A robotics club takes demonstrations into schools and needs a small six-legged walking robot that pupils can steer by radio. One is built a year, and the first must be walking at a school this term. It runs indoors on dry lino, wood and short carpet, is carried by hand between tables, and travels in a box that the club already owns.

The club has battery packs, chargers and a hand controller. The robot must take the same packs and the controller's matching radio module. Pupils will let it run flat and snag its wires, so it must warn of a low pack, have one power switch, and cut itself off if its own wiring shorts.

It will be made in a hobbyist's workshop by one person in the evenings. There is no money for moulds, and assembly must need only hand tools and a soldering iron.

| Need | Target or limit |
|---|---|
| Quantity | 1 a year |
| Bought parts and material | €300 at most |
| Mass, ready to walk | 750 g at most |
| Size standing at rest, length × width × height | 220 × 400 × 230 mm at most |
| Walking speed on a flat floor | 120 mm/s at least |
| Full turn, nearly on the spot | 10 s at most |
| Height of raised feet over the floor | 10 mm at least |
| Walking time on one pack | 1 h |
| Battery pack | three cells, 11.1 V, 1.05 Ah; 70 × 34 × 22 mm, 92 g, T connector |
| Radio module | 38.1 × 17.7 mm, 5 V, two rows of 11 pins, rows 15.24 mm apart |

---

### How few motors can walk
The price limit settles the layout first. A bus servo with its own driver and position sensor costs about €50. Eighteen, three to a leg, would cost €900; even six would use up the €300. Three leave about half the money for everything else.

Three are enough if the feet work as two rigid tripods. One servo in the middle lifts either tripod. A servo at each end turns its tripod about an upright axis. The grounded tripod's servo swings the whole body round, while the other servo turns the raised tripod back by the same angle, so that it lands with its heading unchanged.

The upright axes stand 117 mm apart. A swing of ±22° therefore moves the robot 2 × 117 × sin 22° = 88 mm a cycle, and 120 mm/s needs a cycle of 0.73 s.

### Lifting without tilting
A single pivot in the middle would tilt each tripod as it lifts. Over the 152 mm between a tripod's near and far feet, 12° of tilt is 32 mm of height, so it could not stand flat. A parallelogram keeps both ends upright: four links, two in front and two behind, with pivots 55 mm apart in height and end rods 32 mm either side of the centre.

The everyday lift of 12° parts the tripods by 2 × 32 × sin 12° = 13 mm, and the full 20° by 22 mm. On one tripod the lift servo holds the robot's weight at a 32 mm lever: 0.75 kg × 9.81 × 0.032 = 0.24 N m at the mass limit. The chosen servo, a Dynamixel AX-12A, stalls at 1.4 N m and bears about 0.3 N m continuously. Longer links would lift higher but soon use up that margin.

### Legs that must cross
The weight sits at the body's middle, 58.5 mm inboard of each upright axis. Legs that stopped at the middle would leave it on the edge of the support triangle. Each tripod therefore has one upright leg outboard and two long legs that reach back past the middle, 44° off the body's axis. At the 25° end of the swing the weight is still about 44 mm inside the triangle. Turning the legs inward also keeps the robot short.

The price is that the long legs of the two tripods cross. Two alike would collide at rest. So each end has one tapered leg that runs straight down to its foot and one arched leg that passes over the other end's tapered leg. At rest the arch is 79 mm above it. Both ends carry the same set, turned half round, so three leg outlines serve all six feet.

In walking and turning, the crossing point wanders from about 85 to 165 mm along the legs. The controller must keep the two swings within 24° of each other, less half the size of their mean. A turn on the spot uses 12° each way in opposition, which gives 48° a cycle, or 7.5 cycles for a full turn.

### Forces on the swing axes and pivots
Gravity puts no torque on an upright axis; the load comes from starting and stopping. Taking half of 0.75 kg at 117 mm gives 0.005 kg m². Sweeping 44° in 0.28 s needs 39 rad/s², or 0.20 N m, against 1.4 N m at stall. It pushes each long foot sideways with about 0.5 N.

Each end servo lies flat between two carrier plates. A yoke takes its horn above and turns on a bush below, so tilting loads become a pair of side forces. With 7.4 N at 58.5 mm and the ears 44 mm apart, each is about 10 N.

For the parallelogram I take the whole weight at the far axis, 90.5 mm from the near rods. Over 55 mm that is 12 N at each level, shared by front and back links. Acetal bushes on 3.175 mm brass rods carry this dry.

### Sheet, filament and bar
At one robot a year, each piece must come from stock and a cutting or printing file. Legs and links are flat, so they are laser-cut from acetal: 2.38 mm for the legs, 4.76 mm for the links. Cutting the long legs from the link sheet would make them eight times stiffer sideways, but would add 147 g and break the mass limit.

Brackets, yokes, carrier plates, foot frame, pivot block and switch housing have seats in several directions, so they are printed in ABS. The balance plug's cap is printed with them and filed to a push fit. Bearing bores and screw pilots that need a true size are drilled or reamed after printing. The bushes are turned from acetal bar. The battery holder and board mount are 0.76 mm polycarbonate, cut flat and folded warm.

### The pack, the board and eleven volts
The pack lies over the centre servo in its folded holder, where neither swing moves it. A rubber band under the holder's top tab serves as a handle, once the tab and its screws pass a pull test. The holder brings the height to 201 mm.

The radio module plugs into a small etched board on the left yoke, with a 5 V regulator, a level converter and the buffer for the servo bus (not modelled yet). A monitor with lamp and buzzer sits on the right yoke.

Three stalled servos draw 4.2 A, so a 5 A fuse sits between the T plug and a 10 A rocker switch. Servo contacts bear 3 A. One lead therefore feeds the right and centre servos, 2.8 A, and the left servo has its own supply pair; its bus lead carries only ground and data. The leads to the ends hang in slack loops, because both ends move against the centre.

The fuse can't guard the pack's own leads, and pupils who snag them bare could short them and set the pack alight. Each thick lead therefore wears a spiral wrap, 0.8 mm thick, over its insulation. The four balance leads share another, and a cap covers the contacts of their plug. The T connector shows no bare metal once it is joined. The wraps are wound on by hand, so no plug need be unsoldered, and each of the club's packs gets its own set. They keep off chafing and stray metal, but don't take a hard pull.

### Building it and getting back in
The centre comes first: foot frame, pivot block, switch housing and the four links. Each end is built aside, with its servo, plates, yoke, upright leg and brackets. The ends then slide between the links, four rods are pushed through, and collars close them. Holder, board and monitor follow, then the tapered legs, and the arched legs over them. The pack goes in last, with its leads wrapped and its balance plug capped.

A long leg comes off with four screws. Once the long legs are off and its leads unplugged, an end comes away with two rods. The radio module and the level converter pull out of their sockets. The fuse is soldered, and is reached through the housing's open back once the holder is off.

### Check against the brief
- **Mass:** met, 628 g of 750 g, with the pack, its wraps and its cap.
- **Size at rest:** met, 190 × 361 × 201 mm within 220 × 400 × 230 mm; the club's box must still be measured.
- **Speed:** to be tested. The servos' free speed of 330°/s would allow about 210 mm/s; leg flex and the grip of bare acetal feet will take some of that, and on lino, wood or carpet they may need rubber tips. The model's gait takes 1.2 s a cycle, or 73 mm/s, and must be quickened.
- **Full turn:** to be tested; it needs a cycle of 1.3 s or less.
- **Raised feet:** to be tested. The linkage gives 13 mm at the everyday lift, less sag and play.
- **Walking time:** to be tested. 11.7 Wh allows 11.7 W for 1 h; the estimated 8 W was drawn from the run time, so the real draw must be measured.
- **Pack and radio module:** met; the pack fits as supplied, with 0.6 mm of play, and only gains its wraps and cap, and the radio module fits its sockets, 15.24 mm apart, once two pin strips are soldered to it.
- **Switch, short circuit, low pack:** met by the rocker, fuse and monitor. The fuse protects everything after the T plug, not the pack's own leads. Those rely on their wraps and the balance plug's cap. Whether a hard pull parts the T connector before it tears a lead from the pack is to be tested on a dead pack, before the robot goes to any school; if not, the leads need a clamp.
- **Workshop and quantity:** to be confirmed; no piece needs a mould, and assembly takes only hand tools, glue and a soldering iron. Access to a laser cutter, printer and lathe, and time enough this term, must be confirmed.
- **Cost:** not costed. Three servos take about €150 of the €300; the rest must be priced before ordering.

Three weak spots stay open. The long legs are limp sideways: a 200 mm strip, 38 × 2.38 mm, bends about 20 mm per newton. At the swing's 0.5 N that is 10 mm, against 14 mm between the legs in a stride, and both legs can bend: the loaded gap must be worked out, and the legs stiffened if it closes. Nothing but the controller's stored poses keeps the crossing legs apart, as there are no hard stops, so it must refuse any pose outside the 24° rule. And the lift servo has no brake, so it works whenever the robot stands on one tripod, and must be levelled at every halt.

design.py (build123d, millimetres) builds the pieces and their assembly, and ends with product, the parts list, where each made piece names the folder of its shop programs. Its other words: bodies: what moves as one, the first standing still; joins: how the copies of a body hold; joints: a tree, each at 0 in the pose drawn; holds_by: the pair that keeps a setting, or hand, or load; loops: pins that close a linkage; cables: drawn only; order: each copy with the way it comes from, and how far; show: about six seconds of the product at work; yearly: how many are made in a year; spec: the ratings, loads, sizes and flows of such a product; drives: what moves each axis; balances: it walks, flies, swims or balances. Part 1 of 2:

FILE: design.py
"""A six-footed walker with three servos.

The centre servo rocks a parallelogram that lifts one tripod or the other; each end servo swings
its tripod about an upright axis. x runs along the body, the robot walks along y.
"""
import math

from build123d import *


# ---- skeleton
MID_Z = 115  # middle plane of both tripods over the floor
ROD_X = 32  # centre pivot to rod
ROD_Z = 27.5  # rods over and under the middle plane
SWING_X = 58.5  # centre to each upright axis
LIFT_RANGE = [-20, 20]
SWING_RANGE = [-25, 25]
SWING_APART = 24  # the controller keeps the two swings within this of each other, less half of their mean's size
UPPER_Z, LOWER_Z = MID_Z + ROD_Z, MID_Z - ROD_Z

# ---- fasteners: ISO 4762 M2, ISO 7045 M3, 2.2 screws for plastics, ISO 4032 nuts, ISO 10511 lock nuts
M2_CLEAR, M3_CLEAR = 2.2, 3.2
M2_NUT_AF, M2_NUT_H = 4, 1.6
M3_NUT_AF, M3_NUT_H = 5.5, 2.4
M2_LOCK_H, M3_LOCK_H = 2.2, 4
TAPPING_D, TAPPING_L, TAPPING_PILOT = 2.2, 8, 1.7
LEG_SCREW_L, BUTTON_HEAD = 8, (3.5, 1.3)
NUT_PLAY = 0.25  # across the flats of a printed pocket

# ---- Dynamixel AX-12A: origin on the output axis, horn toward +z, case toward -x
SERVO_NOSE, SERVO_TAIL = 11.5, 38.5
SERVO_HALF = 16  # to its sides and to its flange faces
SERVO_CORE = 12.5
SERVO_CROWN, SERVO_CROWN_HALF, SERVO_CROWN_END = 19, 10.8, 31.5
SERVO_FLANGE = 2
SERVO_SIDE_HOLES, SERVO_SIDE_Y = (-6.5, -14.5, -22.5, -30.5), 13.5
SERVO_TAIL_HOLE_X, SERVO_TAIL_HOLE_Y = -36, 8
SERVO_CASE_SCREW, SERVO_THREAD_DEPTH = 7.5, 7.5
CASE_SCREW_D, CASE_SCREW_L, CASE_PILOT = 2, 30, 1.6  # the case screws pass the rear cover and the middle shell, and bite in the gear cover
CASE_BITE_FROM, CASE_BITE_TO = 6, 14
SERVO_SOCKET_X, SERVO_SOCKET_Y, SERVO_SOCKET_DEPTH = -14.5, 5.2, 7
HORN_D, HORN_FACE, HORN_BACK, HORN_PCD = 22, 21, 16.2, 16
SHAFT_D, SHAFT_END = 6, 11
BUS_PLUG, BUS_PITCH = (3.9, 9.8, 7.5), 2.5  # Molex 5264, three ways
GRIP = 0.04  # a socket is this much narrower than its plug or pin
BUS_SEAT = (BUS_PLUG[0] - GRIP, BUS_PLUG[1] - GRIP)

# ---- linkage
LINK_T, LINK_W, LINK_BORE = 4.76, 12, 8
LINK_Y = HORN_FACE  # inner face of all four links
LINK_HUB_D = 24
END_PLAY = 0.2
ROD_D, ROD_L, ROD_CHAMFER = 3.175, 74, 0.4  # 1/8 inch brass rod
ROD_BUSH_D, ROD_BUSH_L, ROD_BUSH_BORE = 8.08, 7.7, 3.25
FLANGE_D, FLANGE_T = 10.5, 1.8
IDLER_D, IDLER_L = 7.9, 5.2
IDLER_FLANGE_D, IDLER_FLANGE_T = 10, 1.5
IDLER_RECESS_D, IDLER_RECESS = 6, 2.7
EDGE_BREAK, LEAD_IN = 0.3, 0.5
LINK_MOUTH = LINK_BORE + 2 * EDGE_BREAK
COLLAR_D, COLLAR_L, COLLAR_BORE = 7, 4, 3.2
SET_SCREW_D, SET_SCREW_L = 2.5, 2.5

# ---- carrier plate
CARRIER_T = 3
CARRIER_IN, CARRIER_OUT = SWING_X - SERVO_TAIL, 48
CARRIER_CORNERS = [(CARRIER_IN, 28.5), (26, 34.5), (38.5, 34.5), (CARRIER_OUT, 17)]
CARRIER_BORE = 3.2  # the rod is pushed through by hand, and its collars keep it
LEDGE_T, LEDGE_H, LEDGE_PLAY = 2.5, 5, 0.1
LEDGE_FROM = 24.5
CARRIER_HOLES = (SERVO_SIDE_HOLES[1], SERVO_SIDE_HOLES[3])

# ---- foot frame and pivot block under the centre servo
FRAME_W = 25
FOOT_T, FOOT_TAB_T, FOOT_LOBE_R = 3, 2.5, 4
FOOT_NUT_DEPTH, FOOT_HOLE = 2, 8
FOOT_Z = UPPER_Z - SERVO_TAIL
BLOCK_TOP = FOOT_Z - FOOT_T - LOWER_Z
BLOCK_HALF, BLOCK_BEVEL = LINK_Y - END_PLAY, 2
BLOCK_DECK_T, BLOCK_CHEEK_T, BLOCK_EYE_R = 5.4, 5.5, 6

# ---- yoke, in the servo's frame
YOKE_BACK, YOKE_HALF, YOKE_T = 26, 24, 3
YOKE_NOSE_R, YOKE_FULL_X = 11.5, 9
YOKE_HUB_D = 12
YOKE_GUSSET, YOKE_WINDOW = 2.5, (YOKE_T + 2.5, 8, YOKE_T + 2.5)
YOKE_GRID = 8
HORN_RECESS_D, HORN_RECESS = 4.2, 1
BRACKET_SCREW_Y, BRACKET_SCREW_Z = YOKE_GRID, 2 * YOKE_GRID
BRACKET_SCREW_HOLE, BRACKET_SCREW_SINK = 2.6, 0.4
MOUNT_SCREW_X, MOUNT_SCREW_Y = 2 * YOKE_GRID, YOKE_GRID

# ---- corner bracket and legs; u runs along a leg from its first screws
LEG_T, LEG_ANGLE = 2.38, 44  # 3/32 inch sheet
LEG_SEAT = (29.5, 22.5)  # first screws on the bracket's face, from the swing axis
LEG_HOLE_D, LEG_HOLE_U, LEG_HOLE_Z = 2.4, 23.5, 15.5
LEG_HOLES = [(u, s * LEG_HOLE_Z) for u in (0, LEG_HOLE_U) for s in (1, -1)]
BRACKET_NOSE, BRACKET_TIP = -9.5, 28.5
BRACKET_WALL, BRACKET_WEB, BRACKET_BEVEL = 3.5, 3, 4
BRACKET_SIDE = FRAME_W / 2 + 0.3
BRACKET_WEB_BREAK, BRACKET_BLEND = 3.5, 2
BRACKET_MARK, BRACKET_MARK_D = (15.5, 22), 1.2
NOSE_HALF, NOSE_STEP_Y = 20, 9.5
SLOT_HALF, NOSE_TIP_X = 5.25, 30
ROOT_U, ROOT_TOP, ROOT_BOTTOM = -5.5, MID_Z + YOKE_HALF, 91.5
# outlines as corners: (u, height over the floor, radius)
ARCHED_LEG = [(ROOT_U, ROOT_BOTTOM, 1), (27, ROOT_BOTTOM, 1), (67, 166.5, 66), (148, 166.5, 54), (168.5, 110, 240), (192, 0, 20), (221.5, 0, 4),
              (216, 92, 310), (162, 196, 83), (53.5, 197.5, 86), (13, ROOT_TOP, 2), (ROOT_U, ROOT_TOP, 1)]
TAPERED_LEG = [(ROOT_U, ROOT_BOTTOM, 1), (29, ROOT_BOTTOM, 4), (212, 0, 15), (225, 0, 8), (224, 27, 8), (30, ROOT_TOP, 4), (ROOT_U, ROOT_TOP, 3)]
UPRIGHT_W, UPRIGHT_FOOT_R = 13, 6
TONGUE_W, TONGUE_TIP_W = 10, 9.2
WING_Y, WING_Z, WING_PLAY = 11.3, 12.8, 0.3  # the tongue's wings lie in pockets under the brackets' noses, with play above and below
UPRIGHT_LEG = [(UPRIGHT_W / 2, 0, UPRIGHT_FOOT_R), (UPRIGHT_W / 2, MID_Z - NOSE_HALF, 0), (TONGUE_W / 2, MID_Z - NOSE_HALF, 0), (TONGUE_W / 2, MID_Z - WING_Z, 0.5),
               (WING_Y, MID_Z - WING_Z, 1), (WING_Y, MID_Z + WING_Z, 1), (TONGUE_W / 2, MID_Z + WING_Z, 0.5), (TONGUE_TIP_W / 2, MID_Z + NOSE_HALF, 0)]
UPRIGHT_LEG += [(-u, z, r) for u, z, r in reversed(UPRIGHT_LEG)]

# ---- switch housing: origin on top of the centre servo
HOUSING_Z = UPPER_Z + SERVO_NOSE
HOUSING_HALF, HOUSING_FRONT, HOUSING_BACK, HOUSING_H = 11.5, -18, 5, 24
SKIRT_H, SKIRT_NOTCH_R = 7.5, 6
SWITCH_Z, SWITCH_PANEL, SWITCH_CATCH = 8, 1.4, (20.6, 6.4)
SWITCH_RIM, SWITCH_CUT, SWITCH_DEPTH, SWITCH_TILT = (21, 15, 2), (19.2, 13), 12.5, 10  # KCD1 rocker and its cut-out
SWITCH_TABS, SWITCH_TAB = (0, 7), (0.8, 4.8, 7.5)
WIRE_WINDOW, WIRE_WINDOW_Y, WIRE_WINDOW_Z = (6, 6), -2.5, 5
T_PLUG_W, T_PLUG_H, T_MALE_L, T_FEMALE_L = 13, 7, 8, 13
T_PLUG_X, T_PLUG_Y, T_PLUG_Z = 8, -9, 18
T_POLE_Y, T_TAB_L, T_BLADE_L = 3.3, 2.4, 7
WIRE_WAY = [(9.6, -14.5), (5.3, -14.5), (5.3, -11.5), (2.5, -8.7), (0.5, -8.7), (0.5, HOUSING_BACK), (9.6, HOUSING_BACK)]  # takes the ground wires wide round the plus tab
FUSE_D, FUSE_L, FUSE_LEAD, FUSE_AT = 2.8, 7.1, 0.64, (T_PLUG_X - T_TAB_L / 2, 0.8, 12)  # PICO II, behind the switch
SHELF_FROM, SHELF_FLAT, SHELF_END = -4, 14, 19  # the battery holder lies on it
TOP_SCREWS, SIDE_SCREW = [(-3, -12), (3, -12)], (-5, 17.5)
BAND_W, BAND_T, BAND_Y, BAND_GROOVE = 11.5, 1.1, -8, 0.9
BAND_LOOP = [(-11, 0, 4.5), (-8.5, 9, 6), (19, 16.5, 40), (37, 14.5, 6), (37, 1.5, 6), (11.5, 2.5, 8), (6.8, 0, 4)]  # squeezed a sixth under the holder's top tab

# ---- battery and its clear holder, from the same origin
FILM_T, FILM_R, FILM_K = 0.76, 1.5, 0.43  # 0.030 inch polycarbonate: inside bend radius, neutral layer
FILM_BEND = FILM_R + FILM_T
BATTERY, BATTERY_R, BATTERY_X = (70, 22, 34), 2.5, -28
HOLDER_FROM, HOLDER_TO, HOLDER_Z = -29.5, 29, 8.5
HOLDER_PLAY = 0.6  # beside the pack
PAD, PAD_GAP, PAD_AT = (40, 8, 4), 2.6, (4, 21.5)  # a foam strip under the holder's top, squeezed by a third, presses the pack down
HOLDER_W, HOLDER_H = BATTERY[1] + HOLDER_PLAY + 2 * FILM_T, BATTERY[2] + PAD_GAP + 2 * FILM_T
HOLDER_SEAM = 23  # top of the lower inner wall
TOP_TAB_HALF, TOP_TAB_END = 5.5, -15.5
SIDE_TAB_W, SIDE_TAB_END, LANCE_GAP = 8, -9, 1
END_FLAP_L, END_FLAP_INSET = 19.5, 3.5
BALANCE_BODY, BALANCE_RIM, CAP_WALL = (12.4, 4, 7.7), 1, 0.8  # JST XH, four ways, and the cap over its contacts
LEAD_WRAP, BALANCE_WRAP = 5, 7  # outside the spiral wraps on the pack's leads

# ---- interface board: origin under its middle, on the left yoke
BOARD_X, BOARD_T = -63.5, 1.6
BOARD_L, BOARD_FRONT, BOARD_BACK = 42, -18, 20  # etched, and perforated only where no track runs
BOARD_SCREWS = [(-17.5, -14.5), (-17.5, 16.8), (18, -7.6)]
STANDOFF_L, STANDOFF_STUD, STANDOFF_DEPTH = 4, 3, 3
MOUNT_H, MOUNT_HALF, MOUNT_FOOT_END = 9.4, 15, -7
MOUNT_OUT, MOUNT_IN = -22.5, 22.5
DECK_HALF, DECK_FULL_X = 20, 13
PROP_HALF, PROP_END, PROP_END_HALF = 12, 8.5, 7
PROP_HOLE_X, PROP_HOLE_D = HORN_PCD / 2 - SWING_X - BOARD_X, 2.6  # a horn screw holds the prop down
DRIVER_HOLE = 5
MOUNT_Z = MID_Z + YOKE_HALF
BOARD_Z = MOUNT_Z + MOUNT_H + STANDOFF_L
PITCH, PIN, PIN_HOLE, PIN_TAIL, PIN_LONG = 2.54, 0.64, 1, 2.6, 6
STRIP_W, SOCKET_H, BAR_H, MODULE_T = 2.5, 8.5, 2.5, 1
WIXEL, WIXEL_PINS, WIXEL_AT, WIXEL_SPAN, WIXEL_SHIFT = (38.1, 17.7), 11, (PITCH, -3 * PITCH), 6 * PITCH, -5.08
SHIFTER, SHIFTER_PINS, SHIFTER_AT, SHIFTER_SPAN = (15.2, 12.6), 6, (-5 * PITCH, 3 * PITCH), 4 * PITCH
REGULATOR, REGULATOR_PINS, REGULATOR_AT, COIL = (10.4, 14), 3, (1.5 * PITCH, 14), (6, 3, 6)  # OKI-78SR, 16.5 high
FEED_AT, MONITOR_FEED_AT, BUS_AT = (19.5, -0.8), (13, 17.2), (16.5, 8.5)
KK_BASE, KK_WALL, KK_PIN = (2 * PITCH, 5.8, 3.2), (3.4, 0.9, 8.5), 7.5
KK_PLUG, KK_PLUG_BACK, KK_RIB = (5.6, 4.8, 12.8), 1.8, 0.8
LINK_HOLE, LINK_WIRE = 0.8, 0.5
BUS_SOCKET = (5.5, 11.4, 5.9)  # Molex 5267, three ways
BUS_SOCKET_FLOOR = 1
BUTTONS = [(-17, -7), (-10, 16.8)]

# ---- battery monitor on the right yoke
MONITOR, MONITOR_FROM = (28, 13, 1), 3.5
BUZZER_D, BUZZER_H, BUZZER_X = 11, 7.7, 26
TAPE, TAPE_X = (14, 11, 1), 18

CENTRED_ON_BASE = (Align.CENTER, Align.CENTER, Align.MIN)
CENTRED_UNDER = (Align.CENTER, Align.CENTER, Align.MAX)
SIN, COS = math.sin(math.radians(LEG_ANGLE)), math.cos(math.radians(LEG_ANGLE))
SIDES = (1, -1)
HORN_HOLES = [(HORN_PCD / 2 * c, HORN_PCD / 2 * s) for c, s in ((1, 0), (0, 1), (0, -1), (-1, 0))]
*SUNK_HOLES, NOSE_HOLE = HORN_HOLES


def rounded(corners):
    """A face through corners (x, y, radius)."""
    with BuildSketch(mode=Mode.PRIVATE) as sketch:
        with BuildLine():
            Polyline([c[:2] for c in corners], close=True)
        make_face()
        for x, y, radius in corners:
            if radius:
                fillet(sketch.vertices().sort_by_distance((x, y, 0))[0], radius)
    face = sketch.sketch_local.face()
    return face if face.normal_at().Z > 0 else -face


def plain(points):
    return rounded([(x, y, 0) for x, y in points])


def hexagon(across_flats):
    RegularPolygon(across_flats / 2, 6, major_radius=False)


def nut_pocket(across_flats, depth):
    """The room for a nut, from its mouth at z = 0 downward, with a lead-in."""
    with BuildPart(mode=Mode.PRIVATE) as pocket:
        with BuildSketch():
            hexagon(across_flats + NUT_PLAY + 2 * EDGE_BREAK)
        with BuildSketch(Plane.XY.offset(-EDGE_BREAK)):
            hexagon(across_flats + NUT_PLAY)
        loft()
        extrude(pocket.faces().sort_by(Axis.Z)[0], amount=depth - EDGE_BREAK)
    return pocket.part


def row(count, pitch=PITCH):
    return [(k - (count - 1) / 2) * pitch for k in range(count)]


# ======== legs and links

def long_leg(outline):
    with BuildPart() as leg:
        with BuildSketch():
            add(rounded(outline))
            with Locations([(u, MID_Z + z) for u, z in LEG_HOLES]):
                Circle(LEG_HOLE_D / 2, mode=Mode.SUBTRACT)
        extrude(amount=LEG_T)
    return leg.part


def make_arched_leg():
    return long_leg(ARCHED_LEG)


def make_tapered_leg():
    return long_leg(TAPERED_LEG)


def make_upright_leg():
    with BuildPart() as leg:
        with BuildSketch():
            add(rounded(UPRIGHT_LEG))
        extrude(amount=LEG_T)
    return leg.part


def link_bores():
    """The middle bush comes from outside, the two rod bushes from inside."""
    with Locations((0, 0, LINK_T), *(Plane((s * ROD_X, 0, 0), z_dir=(0, 0, -1)) for s in SIDES)):
        CounterSinkHole(LINK_BORE / 2, LINK_MOUTH / 2, counter_sink_angle=90)


def make_plain_link():
    with BuildPart() as link:
        with BuildSketch():
            SlotCenterToCenter(2 * ROD_X, LINK_W)
        extrude(amount=LINK_T)
        link_bores()
    return link.part


def make_drive_link():
    with BuildPart() as link:
        with BuildSketch() as outline:
            SlotCenterToCenter(2 * ROD_X, LINK_W)
            Circle(LINK_HUB_D / 2)
            fillet(outline.vertices().filter_by(lambda v: abs(v.X) < LINK_HUB_D / 2 and abs(abs(v.Y) - LINK_W / 2) < 0.01), LINK_W / 4)
        extrude(amount=LINK_T)
        link_bores()
        with Locations([(x, y, LINK_T) for x, y in HORN_HOLES]):  # AX-12A horn
            CounterBoreHole(M2_CLEAR / 2, HORN_RECESS_D / 2, HORN_RECESS)
    return link.part


# ======== turned pieces

def turned(profile):
    with BuildPart() as piece:
        with BuildSketch(Plane.XZ):
            add(plain(profile))
        revolve(axis=Axis.Z)
    return piece.part


def make_rod_bush():
    bore, r, e = ROD_BUSH_BORE / 2, ROD_BUSH_D / 2, EDGE_BREAK
    return turned([(bore, -FLANGE_T), (FLANGE_D / 2, -FLANGE_T), (FLANGE_D / 2, 0), (r, 0), (r, ROD_BUSH_L - e), (r - e, ROD_BUSH_L),
                   (bore + e, ROD_BUSH_L), (bore, ROD_BUSH_L - e)])


def make_idler_bush():
    bore, r, e, top = M3_CLEAR / 2, IDLER_D / 2, EDGE_BREAK, IDLER_L + IDLER_FLANGE_T
    return turned([(bore, 0), (r - e, 0), (r, e), (r, IDLER_L), (IDLER_FLANGE_D / 2, IDLER_L), (IDLER_FLANGE_D / 2, top - e), (IDLER_FLANGE_D / 2 - e, top),
                   (IDLER_RECESS_D / 2, top), (IDLER_RECESS_D / 2, top - IDLER_RECESS), (bore, top - IDLER_RECESS)])


def make_idler_washer():
    with BuildPart() as washer:
        Cylinder(FLANGE_D / 2, FLANGE_T, align=CENTRED_ON_BASE)
        Hole(M3_CLEAR / 2)
    return washer.part


def make_pivot_rod():
    with BuildPart() as rod:
        Cylinder(ROD_D / 2, ROD_L)
        chamfer(rod.edges().filter_by(GeomType.CIRCLE), ROD_CHAMFER)
    return rod.part


# ======== printed pieces

def on_bracket(x, y):
    """A point of the tripod's plan as (u along the leg, depth behind the leg's seat)."""
    dx, dy = x - LEG_SEAT[0], y - LEG_SEAT[1]
    return (-dx * COS + dy * SIN, -dx * SIN - dy * COS)


def in_plan(u, depth):
    return (LEG_SEAT[0] - u * COS - depth * SIN, LEG_SEAT[1] + u * SIN - depth * COS)


def make_corner_bracket():
    """Lies on the leg's seat: x along the leg, y upright. Either way up it serves either side."""
    web_x = in_plan(BRACKET_TIP, BRACKET_WALL)[0]
    u, depth = on_bracket(YOKE_BACK, 0)
    seat = Plane((u, 0, depth), x_dir=(0, 1, 0), z_dir=(-COS, 0, -SIN))  # the yoke's back
    nose_x = in_plan(BRACKET_NOSE, 0)[0]
    corner = on_bracket(YOKE_BACK, BRACKET_SIDE)
    around_yoke = [(web_x, BRACKET_SIDE + BRACKET_WEB_BREAK), (web_x + BRACKET_WEB_BREAK, BRACKET_SIDE), (YOKE_BACK, BRACKET_SIDE), (YOKE_BACK, SLOT_HALF), (NOSE_TIP_X, SLOT_HALF)]
    inner, pocket = YOKE_HALF - BRACKET_WEB, nut_pocket(M2_NUT_AF, M2_NUT_H)
    with BuildPart() as bracket:
        with BuildSketch(Plane.XZ):
            add(plain([(BRACKET_NOSE, 0), (BRACKET_TIP, 0), (BRACKET_TIP, BRACKET_WALL), *(on_bracket(*p) for p in around_yoke)]))
        extrude(amount=YOKE_HALF, both=True)
        with BuildSketch(Plane.YZ.offset(corner[0])):  # room between the two webs, which blend into the wall
            add(rounded([(-inner, BRACKET_WALL, BRACKET_BLEND), (inner, BRACKET_WALL, BRACKET_BLEND), (inner, BRACKET_TIP, 0), (-inner, BRACKET_TIP, 0)]))
        extrude(amount=2 * BRACKET_TIP, mode=Mode.SUBTRACT)
        with BuildSketch(seat):  # pocket for the upright leg's wing; above and below it the nose seats on the yoke
            Rectangle(2 * (WING_Z + WING_PLAY), 2 * WING_Y)
        extrude(amount=LEG_T, mode=Mode.SUBTRACT)
        with BuildSketch(seat):  # its lead-in
            Rectangle(2 * (WING_Z + WING_PLAY + LEAD_IN), 2 * (WING_Y + LEAD_IN))
        extrude(amount=LEAD_IN, taper=45, mode=Mode.SUBTRACT)
        with BuildSketch():  # bevels above and below the nose
            for s in SIDES:
                add(plain([(BRACKET_NOSE + BRACKET_BEVEL, s * YOKE_HALF), (2 * BRACKET_NOSE, s * YOKE_HALF), (2 * BRACKET_NOSE, s * NOSE_HALF), (BRACKET_NOSE, s * NOSE_HALF)]))
        extrude(amount=BRACKET_TIP, mode=Mode.SUBTRACT)
        for s in SIDES:  # steps on which the upright leg's shoulder bears
            with BuildSketch(Plane.XZ.offset(s * NOSE_HALF)):
                add(plain([on_bracket(x, y) for x, y in ((YOKE_BACK - 1, 0), (nose_x, 0), (nose_x, NOSE_STEP_Y), (YOKE_BACK - 1, NOSE_STEP_Y))]))
            extrude(amount=s * YOKE_HALF, mode=Mode.SUBTRACT)
        chamfer(bracket.edges().filter_by(lambda e: abs(abs(e.center().Y) - NOSE_HALF) < 0.01 and abs(seat.to_local_coords(e.center()).Z) < 0.01), LEAD_IN)
        with Locations([(u, z, BRACKET_WALL) for u, z in LEG_HOLES]):
            add(pocket, mode=Mode.SUBTRACT)
        with BuildSketch():
            with Locations(LEG_HOLES):
                Circle(LEG_HOLE_D / 2)
        extrude(amount=BRACKET_WALL, mode=Mode.SUBTRACT)
        u, depth = on_bracket(YOKE_BACK, BRACKET_SCREW_Y)
        with BuildSketch(Plane((u, 0, depth), x_dir=(0, 1, 0), z_dir=(-COS, 0, -SIN))):
            with GridLocations(2 * BRACKET_SCREW_Z, 0, 2, 1):
                Circle(TAPPING_PILOT / 2)
        extrude(amount=2 * TAPPING_L, mode=Mode.SUBTRACT)
        with BuildSketch(Plane.XZ):
            with Locations(on_bracket(*BRACKET_MARK)):
                Circle(BRACKET_MARK_D / 2)
        extrude(amount=YOKE_HALF, both=True, mode=Mode.SUBTRACT)
    return bracket.part


def make_yoke():
    inner_x, inner_z, pocket = YOKE_BACK - YOKE_T, YOKE_HALF - YOKE_T, nut_pocket(M2_NUT_AF, M2_NUT_H)
    with BuildPart() as yoke:
        with BuildSketch():
            with BuildLine():
                Polyline((0, YOKE_NOSE_R), (YOKE_FULL_X, FRAME_W / 2), (YOKE_BACK, FRAME_W / 2), (YOKE_BACK, -FRAME_W / 2), (YOKE_FULL_X, -FRAME_W / 2), (0, -YOKE_NOSE_R))
                ThreePointArc((0, -YOKE_NOSE_R), (-YOKE_NOSE_R, 0), (0, YOKE_NOSE_R))
            make_face()
        extrude(amount=YOKE_HALF, both=True)
        chamfer(yoke.faces().sort_by(Axis.X)[-1].edges().filter_by(Axis.Y), 0.5)
        with BuildSketch(Plane.XZ):
            half = [(-YOKE_NOSE_R - 1, inner_z + 2 * LEAD_IN), (1 - YOKE_NOSE_R, inner_z), (inner_x - YOKE_GUSSET, inner_z), (inner_x, inner_z - YOKE_GUSSET)]
            add(plain(half + [(x, -z) for x, z in reversed(half)]))
        extrude(amount=FRAME_W, both=True, mode=Mode.SUBTRACT)
        with Locations((0, 0, -inner_z)):  # hub that keeps the ear off the servo's back
            rise = inner_z - SERVO_CROWN - END_PLAY
            Cone(YOKE_HUB_D / 2 + rise, YOKE_HUB_D / 2, rise, align=CENTRED_ON_BASE)
        with Locations(Plane((0, 0, -YOKE_HALF), z_dir=(0, 0, -1))):
            CounterSinkHole(LINK_BORE / 2, LINK_MOUTH / 2, counter_sink_angle=90)
        with Locations([(x, y, YOKE_HALF) for x, y in SUNK_HOLES]):
            CounterBoreHole(M2_CLEAR / 2, HORN_RECESS_D / 2, HORN_RECESS, YOKE_T)
        with Locations((*NOSE_HOLE, YOKE_HALF)):  # left flat for the board mount's prop
            Hole(M2_CLEAR / 2, YOKE_T)
        with Locations([(MOUNT_SCREW_X, s * MOUNT_SCREW_Y) for s in SIDES]):
            Hole(M2_CLEAR / 2)
        with Locations(*(Plane((MOUNT_SCREW_X, s * MOUNT_SCREW_Y, inner_z), x_dir=(1, 0, 0), z_dir=(0, 0, -1)) for s in SIDES)):
            add(pocket, mode=Mode.SUBTRACT)
        with Locations([(YOKE_BACK - YOKE_WINDOW[0] / 2, 0, s * (YOKE_HALF - YOKE_WINDOW[2] / 2)) for s in SIDES]):
            Box(*YOKE_WINDOW, mode=Mode.SUBTRACT)
        with Locations(Plane((inner_x, 0, 0), x_dir=(0, 1, 0), z_dir=(-1, 0, 0))):
            with GridLocations(2 * BRACKET_SCREW_Y, 2 * BRACKET_SCREW_Z, 2, 2):
                CounterBoreHole(BRACKET_SCREW_HOLE / 2, 2.4, BRACKET_SCREW_SINK, YOKE_T)
            with GridLocations(2 * YOKE_GRID, YOKE_GRID, 2, 3):
                Hole(M2_CLEAR / 2, YOKE_T)
            Hole(LINK_BORE / 2, YOKE_T)
    return yoke.part


def make_carrier_plate():
    """Lies on its outer face; the two ledges take the AX-12A's flanges between them."""
    with BuildPart() as plate:
        with BuildSketch():
            add(rounded([(x, z, 2) for x, z in CARRIER_CORNERS] + [(x, -z, 2) for x, z in reversed(CARRIER_CORNERS)]))
        extrude(amount=CARRIER_T)
        for s in SIDES:
            with BuildSketch(Plane.XY.offset(CARRIER_T)):
                with Locations(((LEDGE_FROM + CARRIER_OUT - 1) / 2, s * (SERVO_HALF + LEDGE_PLAY + LEDGE_T / 2))):
                    Rectangle(CARRIER_OUT - 1 - LEDGE_FROM, LEDGE_T)
            extrude(amount=LEDGE_H)
        chamfer(plate.edges().group_by(Axis.Z)[-1].filter_by(Axis.X).sort_by(Axis.Y)[1:3], LEAD_IN)
        with BuildSketch(Plane.XZ):
            with Locations([(SWING_X + x, CARRIER_T + SERVO_HALF - SERVO_SIDE_Y) for x in CARRIER_HOLES]):
                Circle(M2_CLEAR / 2)
        extrude(amount=SERVO_HALF + LEDGE_PLAY + LEDGE_T, both=True, mode=Mode.SUBTRACT)
        with Locations([(ROD_X, s * ROD_Z) for s in SIDES]):
            Hole(CARRIER_BORE / 2)
        chamfer(plate.edges().filter_by(GeomType.CIRCLE).filter_by(lambda e: abs(e.radius - CARRIER_BORE / 2) < 0.01), EDGE_BREAK)
    return plate.part


def make_foot_frame():
    inner, hole_z, pocket = SERVO_HALF + LEDGE_PLAY, SERVO_TAIL + SERVO_TAIL_HOLE_X, nut_pocket(M2_NUT_AF, FOOT_NUT_DEPTH)
    with BuildPart() as frame:
        Box(FRAME_W, 2 * (inner + FOOT_TAB_T), FOOT_T, align=CENTRED_UNDER)
        for s in SIDES:
            with BuildSketch(Plane.XZ.offset(s * inner)):
                Rectangle(FRAME_W, hole_z, align=(Align.CENTER, Align.MIN))
                with Locations([(k * SERVO_TAIL_HOLE_Y, hole_z) for k in SIDES]):
                    Circle(FOOT_LOBE_R)
                    Circle(M2_CLEAR / 2, mode=Mode.SUBTRACT)
            extrude(amount=s * FOOT_TAB_T)
        chamfer(frame.edges().filter_by(GeomType.CIRCLE).filter_by(lambda e: e.radius > M2_CLEAR and abs(abs(e.center().Y) - inner) < 0.01), LEAD_IN)
        with GridLocations(2 * FOOT_HOLE, 2 * FOOT_HOLE, 2, 2):
            add(pocket, mode=Mode.SUBTRACT)
            Hole(M2_CLEAR / 2)
        Hole(LINK_BORE / 2)
    return frame.part


def make_pivot_block():
    """Origin on the lower links' pivot."""
    under, pocket = BLOCK_TOP - BLOCK_DECK_T, nut_pocket(M3_NUT_AF, M3_NUT_H)
    with BuildPart() as block:
        with BuildSketch(Plane.XZ):
            half = [(FRAME_W / 2, BLOCK_TOP, 0), (FRAME_W / 2, 3, 0), (BLOCK_EYE_R, -BLOCK_EYE_R, 3)]
            add(rounded(half + [(-x, z, r) for x, z, r in reversed(half)]))
            Circle(M3_CLEAR / 2, mode=Mode.SUBTRACT)
        extrude(amount=BLOCK_HALF, both=True)
        chamfer(block.faces().sort_by(Axis.Z)[-1].edges().filter_by(Axis.X), BLOCK_BEVEL)
        with Locations((0, 0, under)):
            Box(FRAME_W, 2 * (BLOCK_HALF - BLOCK_CHEEK_T), 2 * BLOCK_TOP, align=CENTRED_UNDER, mode=Mode.SUBTRACT)
        with Locations(*(Plane((0, s * (BLOCK_HALF - BLOCK_CHEEK_T), 0), x_dir=(0, 0, 1), z_dir=(0, -s, 0)) for s in SIDES)):
            add(pocket, mode=Mode.SUBTRACT)
        with GridLocations(2 * FOOT_HOLE, 2 * FOOT_HOLE, 2, 2):
            Hole(M2_CLEAR / 2)
    return block.part


def make_switch_housing():
    front = Plane.XZ.offset(-HOUSING_FRONT)
    depth = HOUSING_BACK - HOUSING_FRONT
    with BuildPart() as housing:
        with BuildSketch(front):
            Rectangle(2 * HOUSING_HALF, HOUSING_H, align=(Align.CENTER, Align.MIN))
        extrude(amount=-depth)
        with BuildSketch(front):  # skirt for the servo's two upper case screws
            Rectangle(2 * HOUSING_HALF, SKIRT_H, align=(Align.CENTER, Align.MAX))
            with Locations((0, -SERVO_NOSE)):
                Circle(SKIRT_NOTCH_R, mode=Mode.SUBTRACT)
            with Locations([(s * SERVO_CASE_SCREW, SERVO_CASE_SCREW - SERVO_NOSE) for s in SIDES]):
                Circle(M2_CLEAR / 2, mode=Mode.SUBTRACT)
        extrude(amount=HOUSING_FRONT + SERVO_HALF)
        with BuildSketch(front):
            with Locations((0, SWITCH_Z)):
                Rectangle(*SWITCH_CUT)
        extrude(amount=-depth, mode=Mode.SUBTRACT)
        with BuildSketch(front.offset(-SWITCH_PANEL)):  # the switch's catches spring out here
            with Locations((0, SWITCH_Z)):
                Rectangle(*SWITCH_CATCH)
        extrude(amount=-depth, mode=Mode.SUBTRACT)
        with Locations((T_PLUG_X, T_PLUG_Y, T_PLUG_Z)):  # seat of the T plug
            Box(T_MALE_L, T_PLUG_W + 0.2, T_PLUG_H + 0.2, align=(Align.MIN, Align.CENTER, Align.CENTER), mode=Mode.SUBTRACT)
        with BuildSketch(Plane.XY.offset(SWITCH_Z + SWITCH_CUT[1] / 2)):  # way for its wires, the fuse and the epoxy
            add(plain(WIRE_WAY))
        extrude(amount=T_PLUG_Z + T_PLUG_H / 2 + 0.1 - SWITCH_Z - SWITCH_CUT[1] / 2, mode=Mode.SUBTRACT)
        with BuildSketch(Plane.YZ.offset(SHELF_FROM)):  # the shelf stands on the servo, under the pack's middle
            add(plain([(HOUSING_BACK, 0), (SHELF_END, 0), (SHELF_END, HOLDER_Z - LEAD_IN), (SHELF_END - LEAD_IN, HOLDER_Z), (SHELF_FLAT, HOLDER_Z), (HOUSING_BACK, SWITCH_Z - SWITCH_CUT[1] / 2)]))
        extrude(amount=HOUSING_HALF - SHELF_FROM)
        with Locations((-HOUSING_HALF, WIRE_WINDOW_Y, WIRE_WINDOW_Z)):
            Box(HOUSING_HALF, *WIRE_WINDOW, mode=Mode.SUBTRACT)
        with Locations((0, BAND_Y - 0.2, HOUSING_H)):  # groove for the rubber band
            Box(2 * HOUSING_HALF, depth, BAND_GROOVE, align=(Align.CENTER, Align.MIN, Align.MAX), mode=Mode.SUBTRACT)
        with Locations([(x, y, HOUSING_H) for x, y in TOP_SCREWS]):
            Hole(TAPPING_PILOT / 2, TAPPING_L)
        with Locations(Plane((-HOUSING_HALF, *SIDE_SCREW), z_dir=(-1, 0, 0))):
            Hole(TAPPING_PILOT / 2, TAPPING_L)
    return housing.part


# ======== clear sheet pieces

def strip(path):
    """The section of a bent strip of film. path: the corners of its outer face, turning left."""
    inner = []
    for k, here in enumerate(map(Vector, path)):
        runs = [(Vector(b) - Vector(a)).normalized() for a, b in zip(path[max(k - 1, 0):k + 1], path[max(k, 1):k + 2])]
        inner.append(sum((Vector(-run.Y, run.X) * FILM_T for run in runs), here))
    bent = [0 < k < len(path) - 1 for k in range(len(path))]
    outer_side = [(x, y, FILM_BEND * b) for (x, y), b in zip(path, bent)]
    inner_side = [(p.X, p.Y, FILM_R * b) for p, b in zip(inner, bent)]
    return rounded(outer_side + inner_side[::-1])


def make_battery_holder():
    """One strip wraps the battery; both its ends are screwed to the switch housing."""
    near, far, low, high = HOUSING_BACK, HOUSING_BACK + HOLDER_W, HOLDER_Z, HOLDER_Z + HOLDER_H
    tab_root, lance_root = HOUSING_H + FILM_BEND, -HOUSING_HALF - FILM_BEND
    lance_l = near - FILM_R - SIDE_TAB_END + math.pi / 2 * (FILM_R + FILM_K * FILM_T) + LANCE_GAP
    with BuildPart() as holder:
        with BuildSketch(Plane.YZ.offset(HOLDER_FROM)):
            add(strip([(near, HOLDER_SEAM), (near, low), (far, low), (far, high), (near, high), (near, tab_root)]))
        extrude(amount=HOLDER_TO - HOLDER_FROM)
        with BuildSketch(Plane.YZ):
            add(strip([(TOP_TAB_END, HOUSING_H), (near + FILM_T, HOUSING_H), (near + FILM_T, tab_root + 1)]))
        extrude(amount=TOP_TAB_HALF, both=True)
        with Locations((lance_root, near, SIDE_SCREW[1] - SIDE_TAB_W / 2 - LANCE_GAP)):  # the side tab is cut out of the inner wall
            Box(lance_l, FILM_T, HOLDER_SEAM - SIDE_SCREW[1] + SIDE_TAB_W / 2 + LANCE_GAP, align=Align.MIN, mode=Mode.SUBTRACT)
        with BuildSketch(Plane.XY.offset(SIDE_SCREW[1])):
            add(strip([(-HOUSING_HALF, SIDE_TAB_END), (-HOUSING_HALF, near + FILM_T), (lance_root - 1, near + FILM_T)]))
        extrude(amount=SIDE_TAB_W / 2, both=True)
        with BuildSketch(Plane.XY.offset(low + END_FLAP_INSET)):
            add(strip([(HOLDER_FROM + 1, far), (HOLDER_FROM - FILM_BEND, far), (HOLDER_FROM - FILM_BEND, far - END_FLAP_L)]))
        extrude(amount=HOLDER_H - 2 * END_FLAP_INSET)
        with Locations([(x, y, HOUSING_H + FILM_T) for x, y in TOP_SCREWS]):
            Hole(LEG_HOLE_D / 2, FILM_T)
        with Locations(Plane((-HOUSING_HALF - FILM_T, *SIDE_SCREW), z_dir=(-1, 0, 0))):
            Hole(LEG_HOLE_D / 2, FILM_T)
    return holder.part


MOUNT_SCREWS = [(-SWING_X - MOUNT_SCREW_X - BOARD_X, s * MOUNT_SCREW_Y) for s in SIDES]
MOUNT_ACCESS = MOUNT_SCREWS + [(-SWING_X - x - BOARD_X, y) for x, y in HORN_HOLES]


def make_board_mount():
    """A deck under the board, between a foot and a prop that are both screwed to the yoke."""
    deck = [(MOUNT_OUT, MOUNT_HALF), (MOUNT_OUT + FILM_BEND, MOUNT_HALF), (MOUNT_OUT + FILM_BEND, DECK_HALF), (DECK_FULL_X, DECK_HALF), (MOUNT_IN - FILM_BEND, PROP_HALF), (MOUNT_IN, PROP_HALF)]
    foot = [(MOUNT_OUT, MOUNT_HALF), (MOUNT_FOOT_END, MOUNT_HALF), (PROP_END, PROP_END_HALF), (MOUNT_IN - FILM_BEND, PROP_HALF), (MOUNT_IN, PROP_HALF)]
    with BuildPart() as mount:
        with BuildSketch(Plane.XZ):
            add(strip([(PROP_END, 0), (MOUNT_IN, 0), (MOUNT_IN, MOUNT_H), (MOUNT_OUT, MOUNT_H), (MOUNT_OUT, 0), (MOUNT_FOOT_END, 0)]))
        extrude(amount=DECK_HALF, both=True)
        for outline, way in ((deck, 1), (foot, -1)):
            with BuildSketch(Plane.XY.offset(MOUNT_H / 2)):
                Rectangle(4 * MOUNT_IN, 4 * DECK_HALF)
                add(plain(outline + [(x, -y) for x, y in reversed(outline)]), mode=Mode.SUBTRACT)
            extrude(amount=way * MOUNT_H, mode=Mode.SUBTRACT)
        with Locations([(x, y, MOUNT_H) for x, y in BOARD_SCREWS]):
            Hole(LEG_HOLE_D / 2, FILM_T)
        with Locations([(x, y, MOUNT_H) for x, y in MOUNT_ACCESS]):
            Cylinder(DRIVER_HOLE / 2, FILM_T, align=CENTRED_UNDER, mode=Mode.SUBTRACT)
        with Locations([(x, y, FILM_T) for x, y in MOUNT_SCREWS]):
            Cylinder(LEG_HOLE_D / 2, FILM_T, align=CENTRED_UNDER, mode=Mode.SUBTRACT)
        with Locations((PROP_HOLE_X, 0, FILM_T)):
            Cylinder(PROP_HOLE_D / 2, FILM_T, align=CENTRED_UNDER, mode=Mode.SUBTRACT)
    return mount.part


# ======== interface board and what stands on it

def two_rows(at, count, span):
    return [(at[0] + x, at[1] + y) for y in (-span / 2, span / 2) for x in row(count)]


BOARD_PINS = {
    "wixel": two_rows(WIXEL_AT, WIXEL_PINS, WIXEL_SPAN),
    "shifter": two_rows(SHIFTER_AT, SHIFTER_PINS, SHIFTER_SPAN),
    "regulator": [(REGULATOR_AT[0] + x, REGULATOR_AT[1]) for x in reversed(row(REGULATOR_PINS))],
    "feed": [(FEED_AT[0], FEED_AT[1] - y) for y in row(2)],
    "monitor": [(MONITOR_FEED_AT[0] + x, MONITOR_FEED_AT[1]) for x in row(2)],
    "bus": [(BUS_AT[0], BUS_AT[1] - y) for y in row(3, BUS_PITCH)],
    "outer jumper": [(-19, 9), (-7.6, -4.9)],
    "inner jumper": [(-19, 5.8), (-10.2, -2.8)],
}
# name: hole, socket pin as drawn, depth of the wire
WIXEL_LINKS = {"VIN": ((19, -12.4), 11, 1.8), "GND": ((11.6, -4), 22, 1.8), "3V3": ((-2.54, 2.9), 21, 1.9), "RST": ((-10.16, -11.5), 20, 2), "P1_7": ((-8.89, 5.7), 19, 2.6),
               "P1_6": ((-6.35, 5.7), 18, 3.3), "P1_5": ((-6.9, -2.7), 17, 2), "P2_2": ((5.08, 4.8), 8, 2.7)}
SPARE_HOLES = [(k * PITCH, m * PITCH) for k, m in (*((k, 7) for k in (-1, 0, 1, 2, 3, 7)), (7, 6), (7, -6), (-5, -6), (-5, -5), (-7, 0), (-6, 0), (-5, 0))]


def make_interface_board():
    with BuildPart() as board:
        with BuildSketch():
            with Locations((0, BOARD_FRONT)):
                Rectangle(BOARD_L, BOARD_BACK - BOARD_FRONT, align=(Align.CENTER, Align.MIN))
            with Locations(BOARD_SCREWS):
                Circle(M2_CLEAR / 2, mode=Mode.SUBTRACT)
            with Locations([p for pins in (*BOARD_PINS.values(), SPARE_HOLES) for p in pins]):
                Circle(PIN_HOLE / 2, mode=Mode.SUBTRACT)
            with Locations([hole for hole, *_ in WIXEL_LINKS.values()]):
                Circle(LINK_HOLE / 2, mode=Mode.SUBTRACT)
        extrude(amount=BOARD_T)
    return board.part


def make_socket(count):
    with BuildPart() as socket:
        Box(count * PITCH, STRIP_W, SOCKET_H, align=CENTRED_ON_BASE)
        with Locations([(x, 0, SOCKET_H) for x in row(count)]):
            Box(PIN - GRIP, PIN - GRIP, PIN_LONG + 0.5, align=CENTRED_UNDER, mode=Mode.SUBTRACT)
        with Locations([(x, 0) for x in row(count)]):
            Box(PIN, PIN, PIN_TAIL, align=CENTRED_UNDER)
    return socket.part


def make_header_bar(count):
    with BuildPart() as bar:
        Box(count * PITCH, STRIP_W, BAR_H, align=CENTRED_ON_BASE)
        with Locations([(x, 0) for x in row(count)]):
            Box(PIN, PIN, BAR_H, align=CENTRED_ON_BASE, mode=Mode.SUBTRACT)
    return bar.part


def make_header_pins(count):
    with BuildPart() as pins:
        with Locations([(x, 0, -PIN_LONG) for x in row(count)]):
            Box(PIN, PIN, PIN_LONG + BAR_H + PIN_TAIL, align=CENTRED_ON_BASE)
    return pins.part


def module(size, shift, count, span, chips):
    """A small board that lies parts down; chips: (x, y, length, width, height)."""
    with BuildPart() as piece:
        with BuildSketch():
            with Locations((shift, 0)):
                Rectangle(*size)
            with Locations(two_rows((0, 0), count, span)):
                Circle(PIN_HOLE / 2, mode=Mode.SUBTRACT)
        extrude(amount=MODULE_T)
        for x, y, *chip in chips:
            with Locations((x, y)):
                Box(*chip, align=CENTRED_UNDER)
    return piece.part


def make_wixel():
    return module(WIXEL, WIXEL_SHIFT, WIXEL_PINS, WIXEL_SPAN, [(9.5, 0, 9, 7.7, 3.9), (-4, 0, 6, 6, 0.9), (-10, 3, 3.2, 2.5, 0.8)])  # USB socket, CC2511, crystal


def make_level_converter():
    return module(SHIFTER, 0, SHIFTER_PINS, SHIFTER_SPAN, [(x, 0, 2.9, 2.4, 1) for x in (-4, 4)])


def make_regulator():
    with BuildPart() as regulator:
        Box(REGULATOR[0], STRIP_W, BAR_H, align=CENTRED_ON_BASE)
        with Locations((0, 0, BAR_H)):
            Box(REGULATOR[0], MODULE_T, REGULATOR[1], align=CENTRED_ON_BASE)
        with Locations([(x, -MODULE_T, BAR_H + 7) for x in row(3, 3)]):
            Box(1.6, MODULE_T, 3)
        with Locations([(x, 0) for x in row(REGULATOR_PINS)]):
            Box(PIN, PIN, PIN_TAIL, align=CENTRED_UNDER)
    return regulator.part


def make_regulator_coil():
    with BuildPart() as coil:
        with Locations((0, (MODULE_T + COIL[1]) / 2, BAR_H + REGULATOR[1] / 2)):
            Box(*COIL)
        fillet(coil.edges().filter_by(Axis.Y), 0.8)
    return coil.part


def make_power_header():
    """Its wall stands where the thick side of a reversed plug would go."""
    with BuildPart() as header:
        Box(*KK_BASE, align=CENTRED_UNDER)
        with Locations((0, (KK_BASE[1] - KK_WALL[1]) / 2)):
            Box(*KK_WALL, align=CENTRED_ON_BASE)
        chamfer(header.edges().group_by(Axis.Z)[-1].sort_by(Axis.Y)[0], LEAD_IN)
        with Locations([(x, 0, KK_PIN) for x in row(2)]):
            Box(PIN, PIN, KK_PIN + KK_BASE[2] + PIN_TAIL, align=CENTRED_UNDER)
    return header.part


def make_power_plug():
    with BuildPart() as plug:
        with Locations((0, KK_PLUG_BACK - KK_PLUG[1] / 2)):
            Box(*KK_PLUG, align=CENTRED_ON_BASE)
        chamfer(plug.edges().filter_by(Axis.Z).group_by(Axis.Y)[0], 0.4)
        with Locations([(s * (KK_PLUG[0] - KK_RIB) / 2, KK_PLUG_BACK + KK_RIB / 2) for s in SIDES]):  # ribs that take the header's wall between them
            Box(KK_RIB, KK_RIB, KK_WALL[2], align=CENTRED_ON_BASE)
        with Locations([(x, 0) for x in row(2)]):
            Box(PIN - GRIP, PIN - GRIP, KK_PIN + 0.5, align=CENTRED_ON_BASE, mode=Mode.SUBTRACT)
    return plug.part


def make_bus_socket():
    with BuildPart() as socket:
        Box(*BUS_SOCKET, align=CENTRED_ON_BASE)
        with Locations((0, 0, BUS_SOCKET_FLOOR)):
            Box(*BUS_SEAT, BUS_PLUG[2], align=CENTRED_ON_BASE, mode=Mode.SUBTRACT)
        with Locations([(0, y) for y in row(3, BUS_PITCH)]):
            Box(PIN, PIN, PIN_TAIL, align=CENTRED_UNDER)
    return socket.part


def make_bus_plug():
    with BuildPart() as plug:
        Box(*BUS_PLUG, align=CENTRED_ON_BASE)
        with Locations([(0, y, BUS_PLUG[2]) for y in row(3, BUS_PITCH)]):
            Box(2.4, 1.8, 1, align=CENTRED_UNDER, mode=Mode.SUBTRACT)
    return plug.part


# ======== other bought units

def make_servo_case():
    half = [(SERVO_NOSE, SERVO_CORE, 4), (-2, SERVO_CORE, 0), (-3.5, SERVO_HALF, 0), (4.5 - SERVO_TAIL, SERVO_HALF, 0), (-SERVO_TAIL, SERVO_HALF - 4.5, 0)]
    crown = [(3, SERVO_CROWN_HALF, 0), (4 - SERVO_CROWN_END, SERVO_CROWN_HALF, 0), (-SERVO_CROWN_END, SERVO_CROWN_HALF - 4, 0)]
    side_holes = [(x, s * SERVO_SIDE_Y) for x in SERVO_SIDE_HOLES for s in SIDES]
    tail_holes = [(SERVO_TAIL_HOLE_X, s * SERVO_TAIL_HOLE_Y) for s in SIDES]
    with BuildPart() as case:
        with BuildSketch():
            add(rounded(half + [(x, -y, r) for x, y, r in reversed(half)]))
        extrude(amount=SERVO_HALF, both=True)
        with Locations([(-SERVO_TAIL / 2, s * SERVO_HALF) for s in SIDES]):  # waist between the flanges
            Box(SERVO_TAIL, 2 * (SERVO_HALF - SERVO_CORE), SERVO_HALF + 2, mode=Mode.SUBTRACT)
        with BuildSketch():  # nut pockets behind the flanges
            with Locations([(x, y + math.copysign(2.6, y)) for x, y in side_holes]):
                Rectangle(M2_NUT_AF, 10)
            with Locations([(x - 2.6, y) for x, y in tail_holes]):
                Rectangle(10, M2_NUT_AF)
        extrude(amount=SERVO_HALF - SERVO_FLANGE, both=True, mode=Mode.SUBTRACT)
        for s in SIDES:
            with BuildSketch(Plane.XY.offset(s * SERVO_HALF)):
                add(rounded(crown + [(x, -y, r) for x, y, r in reversed(crown)]))
                if s > 0:
                    Circle(HORN_D / 2 + 0.4, mode=Mode.SUBTRACT)
                else:
                    Circle(5.5)
            extrude(amount=s * (SERVO_CROWN - SERVO_HALF))
        with Locations(side_holes + tail_holes):
            Hole(M2_CLEAR / 2)
        with Locations((0, 0, SHAFT_END)):
            Cylinder(SHAFT_D / 2 + 0.03, HORN_FACE, align=CENTRED_ON_BASE, mode=Mode.SUBTRACT)
        with Locations((0, 0, -SERVO_CROWN)):
            Cylinder(1.5, SERVO_THREAD_DEPTH, align=CENTRED_ON_BASE, mode=Mode.SUBTRACT)
        with Locations([(SERVO_CASE_SCREW, s * SERVO_CASE_SCREW, -SERVO_HALF) for s in SIDES]):
            Cylinder(M2_CLEAR / 2, SERVO_HALF + CASE_BITE_FROM, align=CENTRED_ON_BASE, mode=Mode.SUBTRACT)
            Cylinder(CASE_PILOT / 2, SERVO_HALF + CASE_BITE_TO, align=CENTRED_ON_BASE, mode=Mode.SUBTRACT)
        with Locations([(SERVO_SOCKET_X, s * SERVO_SOCKET_Y, -SERVO_CROWN) for s in SIDES]):
            Box(*BUS_SEAT, SERVO_SOCKET_DEPTH, align=CENTRED_ON_BASE, mode=Mode.SUBTRACT)
    return case.part


def make_servo_horn():
    with BuildPart() as horn:
        with Locations((0, 0, HORN_BACK)):
            Cylinder(HORN_D / 2, HORN_FACE - HORN_BACK, align=CENTRED_ON_BASE)
            Cylinder(SHAFT_D / 2, HORN_BACK - SHAFT_END, align=CENTRED_UNDER)
        with Locations(HORN_HOLES):
            Hole(1)
        with Locations((0, 0, HORN_FACE)):  # its own screw lies sunk in the middle
            Cylinder(3.2, 2, align=CENTRED_UNDER, mode=Mode.SUBTRACT)
            with Locations((0, 0, -2)):
                Cone(2.7, 2, 1.7, align=CENTRED_ON_BASE)
    return horn.part


def make_switch_body():
    end = SWITCH_CUT[0] / 2 - 0.2
    with BuildPart() as body:
        Box(*SWITCH_RIM, align=CENTRED_ON_BASE)
        fillet(body.edges().filter_by(Axis.Z), 1)
        chamfer(body.faces().sort_by(Axis.Z)[-1].edges(), 0.5)
        Box(SWITCH_CUT[0] - 0.3, SWITCH_CUT[1] - 0.3, SWITCH_DEPTH, align=CENTRED_UNDER)
        with BuildSketch(Plane.XZ):  # catches
            for s in SIDES:
                add(plain([(s * end, -0.8), (s * (end + 0.75), -2.9), (s * end, -8)]))
        extrude(amount=2.9, both=True)
        with Locations((0, 0, -4.6)):
            Box(SWITCH_CUT[0] - 2.3, SWITCH_CUT[1] - 1.7, SWITCH_DEPTH, align=CENTRED_ON_BASE, mode=Mode.SUBTRACT)
        with Locations((0, 0, SWITCH_RIM[2] / 2)):
            Cylinder(0.65, SWITCH_CUT[1] - 0.8, rotation=(90, 0, 0), mode=Mode.SUBTRACT)
        with Locations([(x, 0, -SWITCH_DEPTH) for x in SWITCH_TABS]):
            Box(*SWITCH_TAB, align=CENTRED_UNDER)
    return body.part


def make_switch_rocker():
    """Drawn switched on."""
    r, hollow = SWITCH_CUT[0] / 2 - 1.3, 1.3
    rise = hollow + r * math.tan(math.radians(SWITCH_TILT))
    with BuildPart() as rocker:
        with BuildSketch(Plane.XZ.rotated((0, SWITCH_TILT, 0))):
            Circle(r)
            add(plain([(0, hollow), (r, rise), (r, -2), (-r, -2), (-r, rise)]), mode=Mode.INTERSECT)
        extrude(amount=SWITCH_CUT[1] / 2 - 1, both=True)
        Cylinder(0.6, SWITCH_CUT[1] - 0.9, rotation=(90, 0, 0))
    return rocker.part

def make_fuse():
    """Its upper lead lies along the T plug's plus tab, its lower one along the switch's middle tab."""
    plus_y, plus_z = T_PLUG_Y + T_POLE_Y + 0.4 + FUSE_LEAD / 2 - FUSE_AT[1], T_PLUG_Z - FUSE_AT[2]
    tab_x, tab_z = (SWITCH_TAB[0] + FUSE_LEAD) / 2 - FUSE_AT[0], SWITCH_Z - FUSE_AT[2]
    with BuildPart() as fuse:
        Cylinder(FUSE_D / 2, FUSE_L)
        fillet(fuse.edges().filter_by(GeomType.CIRCLE), 0.8)
        with BuildLine():
            FilletPolyline((0, plus_y, plus_z - 1.8), (0, plus_y, plus_z + 2.2), (0, 0, plus_z + 2.2), (0, 0, tab_z - 1.8), (tab_x, 0, tab_z - 1.8), (tab_x, 0, tab_z + 2), radius=1)
        with BuildSketch(Plane((0, plus_y, plus_z - 1.8))):
            Circle(FUSE_LEAD / 2)
        sweep()
    return fuse.part


def t_poles(length, align, grip=0, mode=Mode.ADD):
    """The two blades that stand as a T."""
    for s, section in ((1, (0.8 - grip, 4)), (-1, (4, 0.8 - grip))):
        with Locations((0, s * T_POLE_Y)):
            Box(length, *section, align=(align, Align.CENTER, Align.CENTER), mode=mode)


def t_body(length):
    Box(length, T_PLUG_W, T_PLUG_H, align=(Align.MIN, Align.CENTER, Align.CENTER))


def make_t_plug():
    with BuildPart() as plug:
        t_body(T_MALE_L)
        t_poles(T_TAB_L, Align.MAX)
        t_poles(T_MALE_L + T_BLADE_L, Align.MIN)
    return plug.part


def make_t_socket():
    with BuildPart() as socket:
        t_body(T_FEMALE_L)
        chamfer(socket.edges().filter_by(Axis.X), 0.8)
        with Locations((T_FEMALE_L / 2, 0)):
            with GridLocations(2.2, T_PLUG_W, 5, 2):  # grip ribs
                Box(1, 1, T_PLUG_H, mode=Mode.SUBTRACT)
        t_poles(T_BLADE_L + 0.5, Align.MIN, GRIP, Mode.SUBTRACT)
    return socket.part


def make_battery():
    with BuildPart() as battery:
        Box(*BATTERY, align=(Align.MIN, Align.CENTER, Align.MIN))
        fillet(battery.edges(), BATTERY_R)
        with BuildSketch(Plane.XZ):  # the leads run up its end under the sleeve
            with Locations((BATTERY[0], BATTERY[2] / 2 + 1)):
                RectangleRounded(7, BATTERY[2] + 1, 2)
        extrude(amount=5.5, both=True)
    return battery.part


def make_battery_pad():
    with BuildPart() as pad:
        Box(*PAD, align=CENTRED_UNDER)
    return pad.part


def make_balance_plug():
    with BuildPart() as plug:
        Box(*BALANCE_BODY, align=CENTRED_UNDER)
        Box(13.6, 5, BALANCE_RIM, align=CENTRED_UNDER)
        with Locations([(x, -2, -5.5) for x in row(4, BUS_PITCH)]):
            Box(1, 1, 3, mode=Mode.SUBTRACT)
    return plug.part


def make_balance_cap():
    """Pushed over the balance plug up to its rim; drawn in the plug's frame."""
    length, width, height = BALANCE_BODY
    with BuildPart() as cap:
        with Locations((0, 0, -BALANCE_RIM)):
            Box(length + 2 * CAP_WALL, width + 2 * CAP_WALL, height - BALANCE_RIM + CAP_WALL, align=CENTRED_UNDER)
            Box(length - GRIP, width - GRIP, height - BALANCE_RIM, align=CENTRED_UNDER, mode=Mode.SUBTRACT)
    return cap.part


def make_rubber_band():
    with BuildPart() as band:
        with BuildSketch(Plane.XZ):
            loop = add(rounded(BAND_LOOP))
            offset(loop, -BAND_T, mode=Mode.SUBTRACT)
        extrude(amount=-BAND_W)
    return band.part


def make_monitor_board():
    with BuildPart() as board:
        with Locations((MONITOR_FROM, 0)):
            Box(*MONITOR, align=(Align.MIN, Align.CENTER, Align.MIN))
    return board.part


def make_monitor_lamp():
    with BuildPart() as lamp:
        with Locations((MONITOR_FROM + 7, 0, MONITOR[2])):
            Box(11, 9, 2, align=CENTRED_ON_BASE)
        chamfer(lamp.faces().sort_by(Axis.Z)[-1].edges(), 1)
    return lamp.part


def make_monitor_buzzer():
    with BuildPart() as buzzer:
        with Locations((BUZZER_X, 0, MONITOR[2])):
            Cylinder(BUZZER_D / 2, BUZZER_H, align=CENTRED_ON_BASE)
        fillet(buzzer.faces().sort_by(Axis.Z)[-1].edges(), 0.5)
        with Locations((BUZZER_X, 0, MONITOR[2] + BUZZER_H)):
            Hole(1, 2)
    return buzzer.part


def make_foam_tape():
    with BuildPart() as tape:
        Box(*TAPE, align=CENTRED_ON_BASE)
    return tape.part


def make_collar():
    with BuildPart() as collar:
        Cylinder(COLLAR_D / 2, COLLAR_L)
        chamfer(collar.edges().filter_by(GeomType.CIRCLE), EDGE_BREAK)
        Hole(COLLAR_BORE / 2)
        with BuildSketch(Plane.YZ):
            Circle(SET_SCREW_D / 2)
        extrude(amount=COLLAR_D, mode=Mode.SUBTRACT)
    return collar.part


def make_standoff():
    with BuildPart() as standoff:
        with BuildSketch():
            hexagon(M2_NUT_AF)
        extrude(amount=STANDOFF_L)
        Cylinder(1, STANDOFF_STUD, align=CENTRED_UNDER)
        chamfer(standoff.edges().group_by(Axis.Z)[0], 0.2)
        with Locations((0, 0, STANDOFF_L)):
            Cylinder(1, STANDOFF_DEPTH, align=CENTRED_UNDER, mode=Mode.SUBTRACT)
    return standoff.part


def make_button_screw():
    with BuildPart() as screw:
        Cylinder(BUTTON_HEAD[0] / 2, BUTTON_HEAD[1], align=CENTRED_ON_BASE)
        fillet(screw.faces().sort_by(Axis.Z)[-1].edges(), 0.9)
        Cylinder(1, LEG_SCREW_L, align=CENTRED_UNDER)
        chamfer(screw.faces().sort_by(Axis.Z)[0].edges(), 0.2)
        with BuildSketch(Plane.XY.offset(BUTTON_HEAD[1])):
            hexagon(1.3)
        extrude(amount=-0.9, mode=Mode.SUBTRACT)
    return screw.part


def make_cap_screw(length):
    with BuildPart() as screw:
        Cylinder(1.9, 2, align=CENTRED_ON_BASE)
        Cylinder(1, length, align=CENTRED_UNDER)
        chamfer(screw.faces().filter_by(Axis.Z).sort_by(Axis.Z)[::2].edges(), 0.2)
        with BuildSketch(Plane.XY.offset(2)):
            hexagon(1.5)
        extrude(amount=-1.1, mode=Mode.SUBTRACT)
    return screw.part


def make_pan_screw(d, length, head_d, head_h):
    with BuildPart() as screw:
        Cylinder(head_d / 2, head_h, align=CENTRED_ON_BASE)
        fillet(screw.faces().sort_by(Axis.Z)[-1].edges(), head_h / 2)
        Cylinder(d / 2, length, align=CENTRED_UNDER)
        with BuildSketch(Plane.XY.offset(head_h)):
            Rectangle(head_d / 2, d / 5)
            Rectangle(d / 5, head_d / 2)
        extrude(amount=-head_h / 2, mode=Mode.SUBTRACT)
    return screw.part


def make_set_screw():
    with BuildPart() as screw:
        Cylinder(SET_SCREW_D / 2, SET_SCREW_L, align=CENTRED_UNDER)
        chamfer(screw.faces().sort_by(Axis.Z)[0].edges(), EDGE_BREAK)
        with BuildSketch():
            hexagon(1.3)
        extrude(amount=-1.2, mode=Mode.SUBTRACT)
    return screw.part
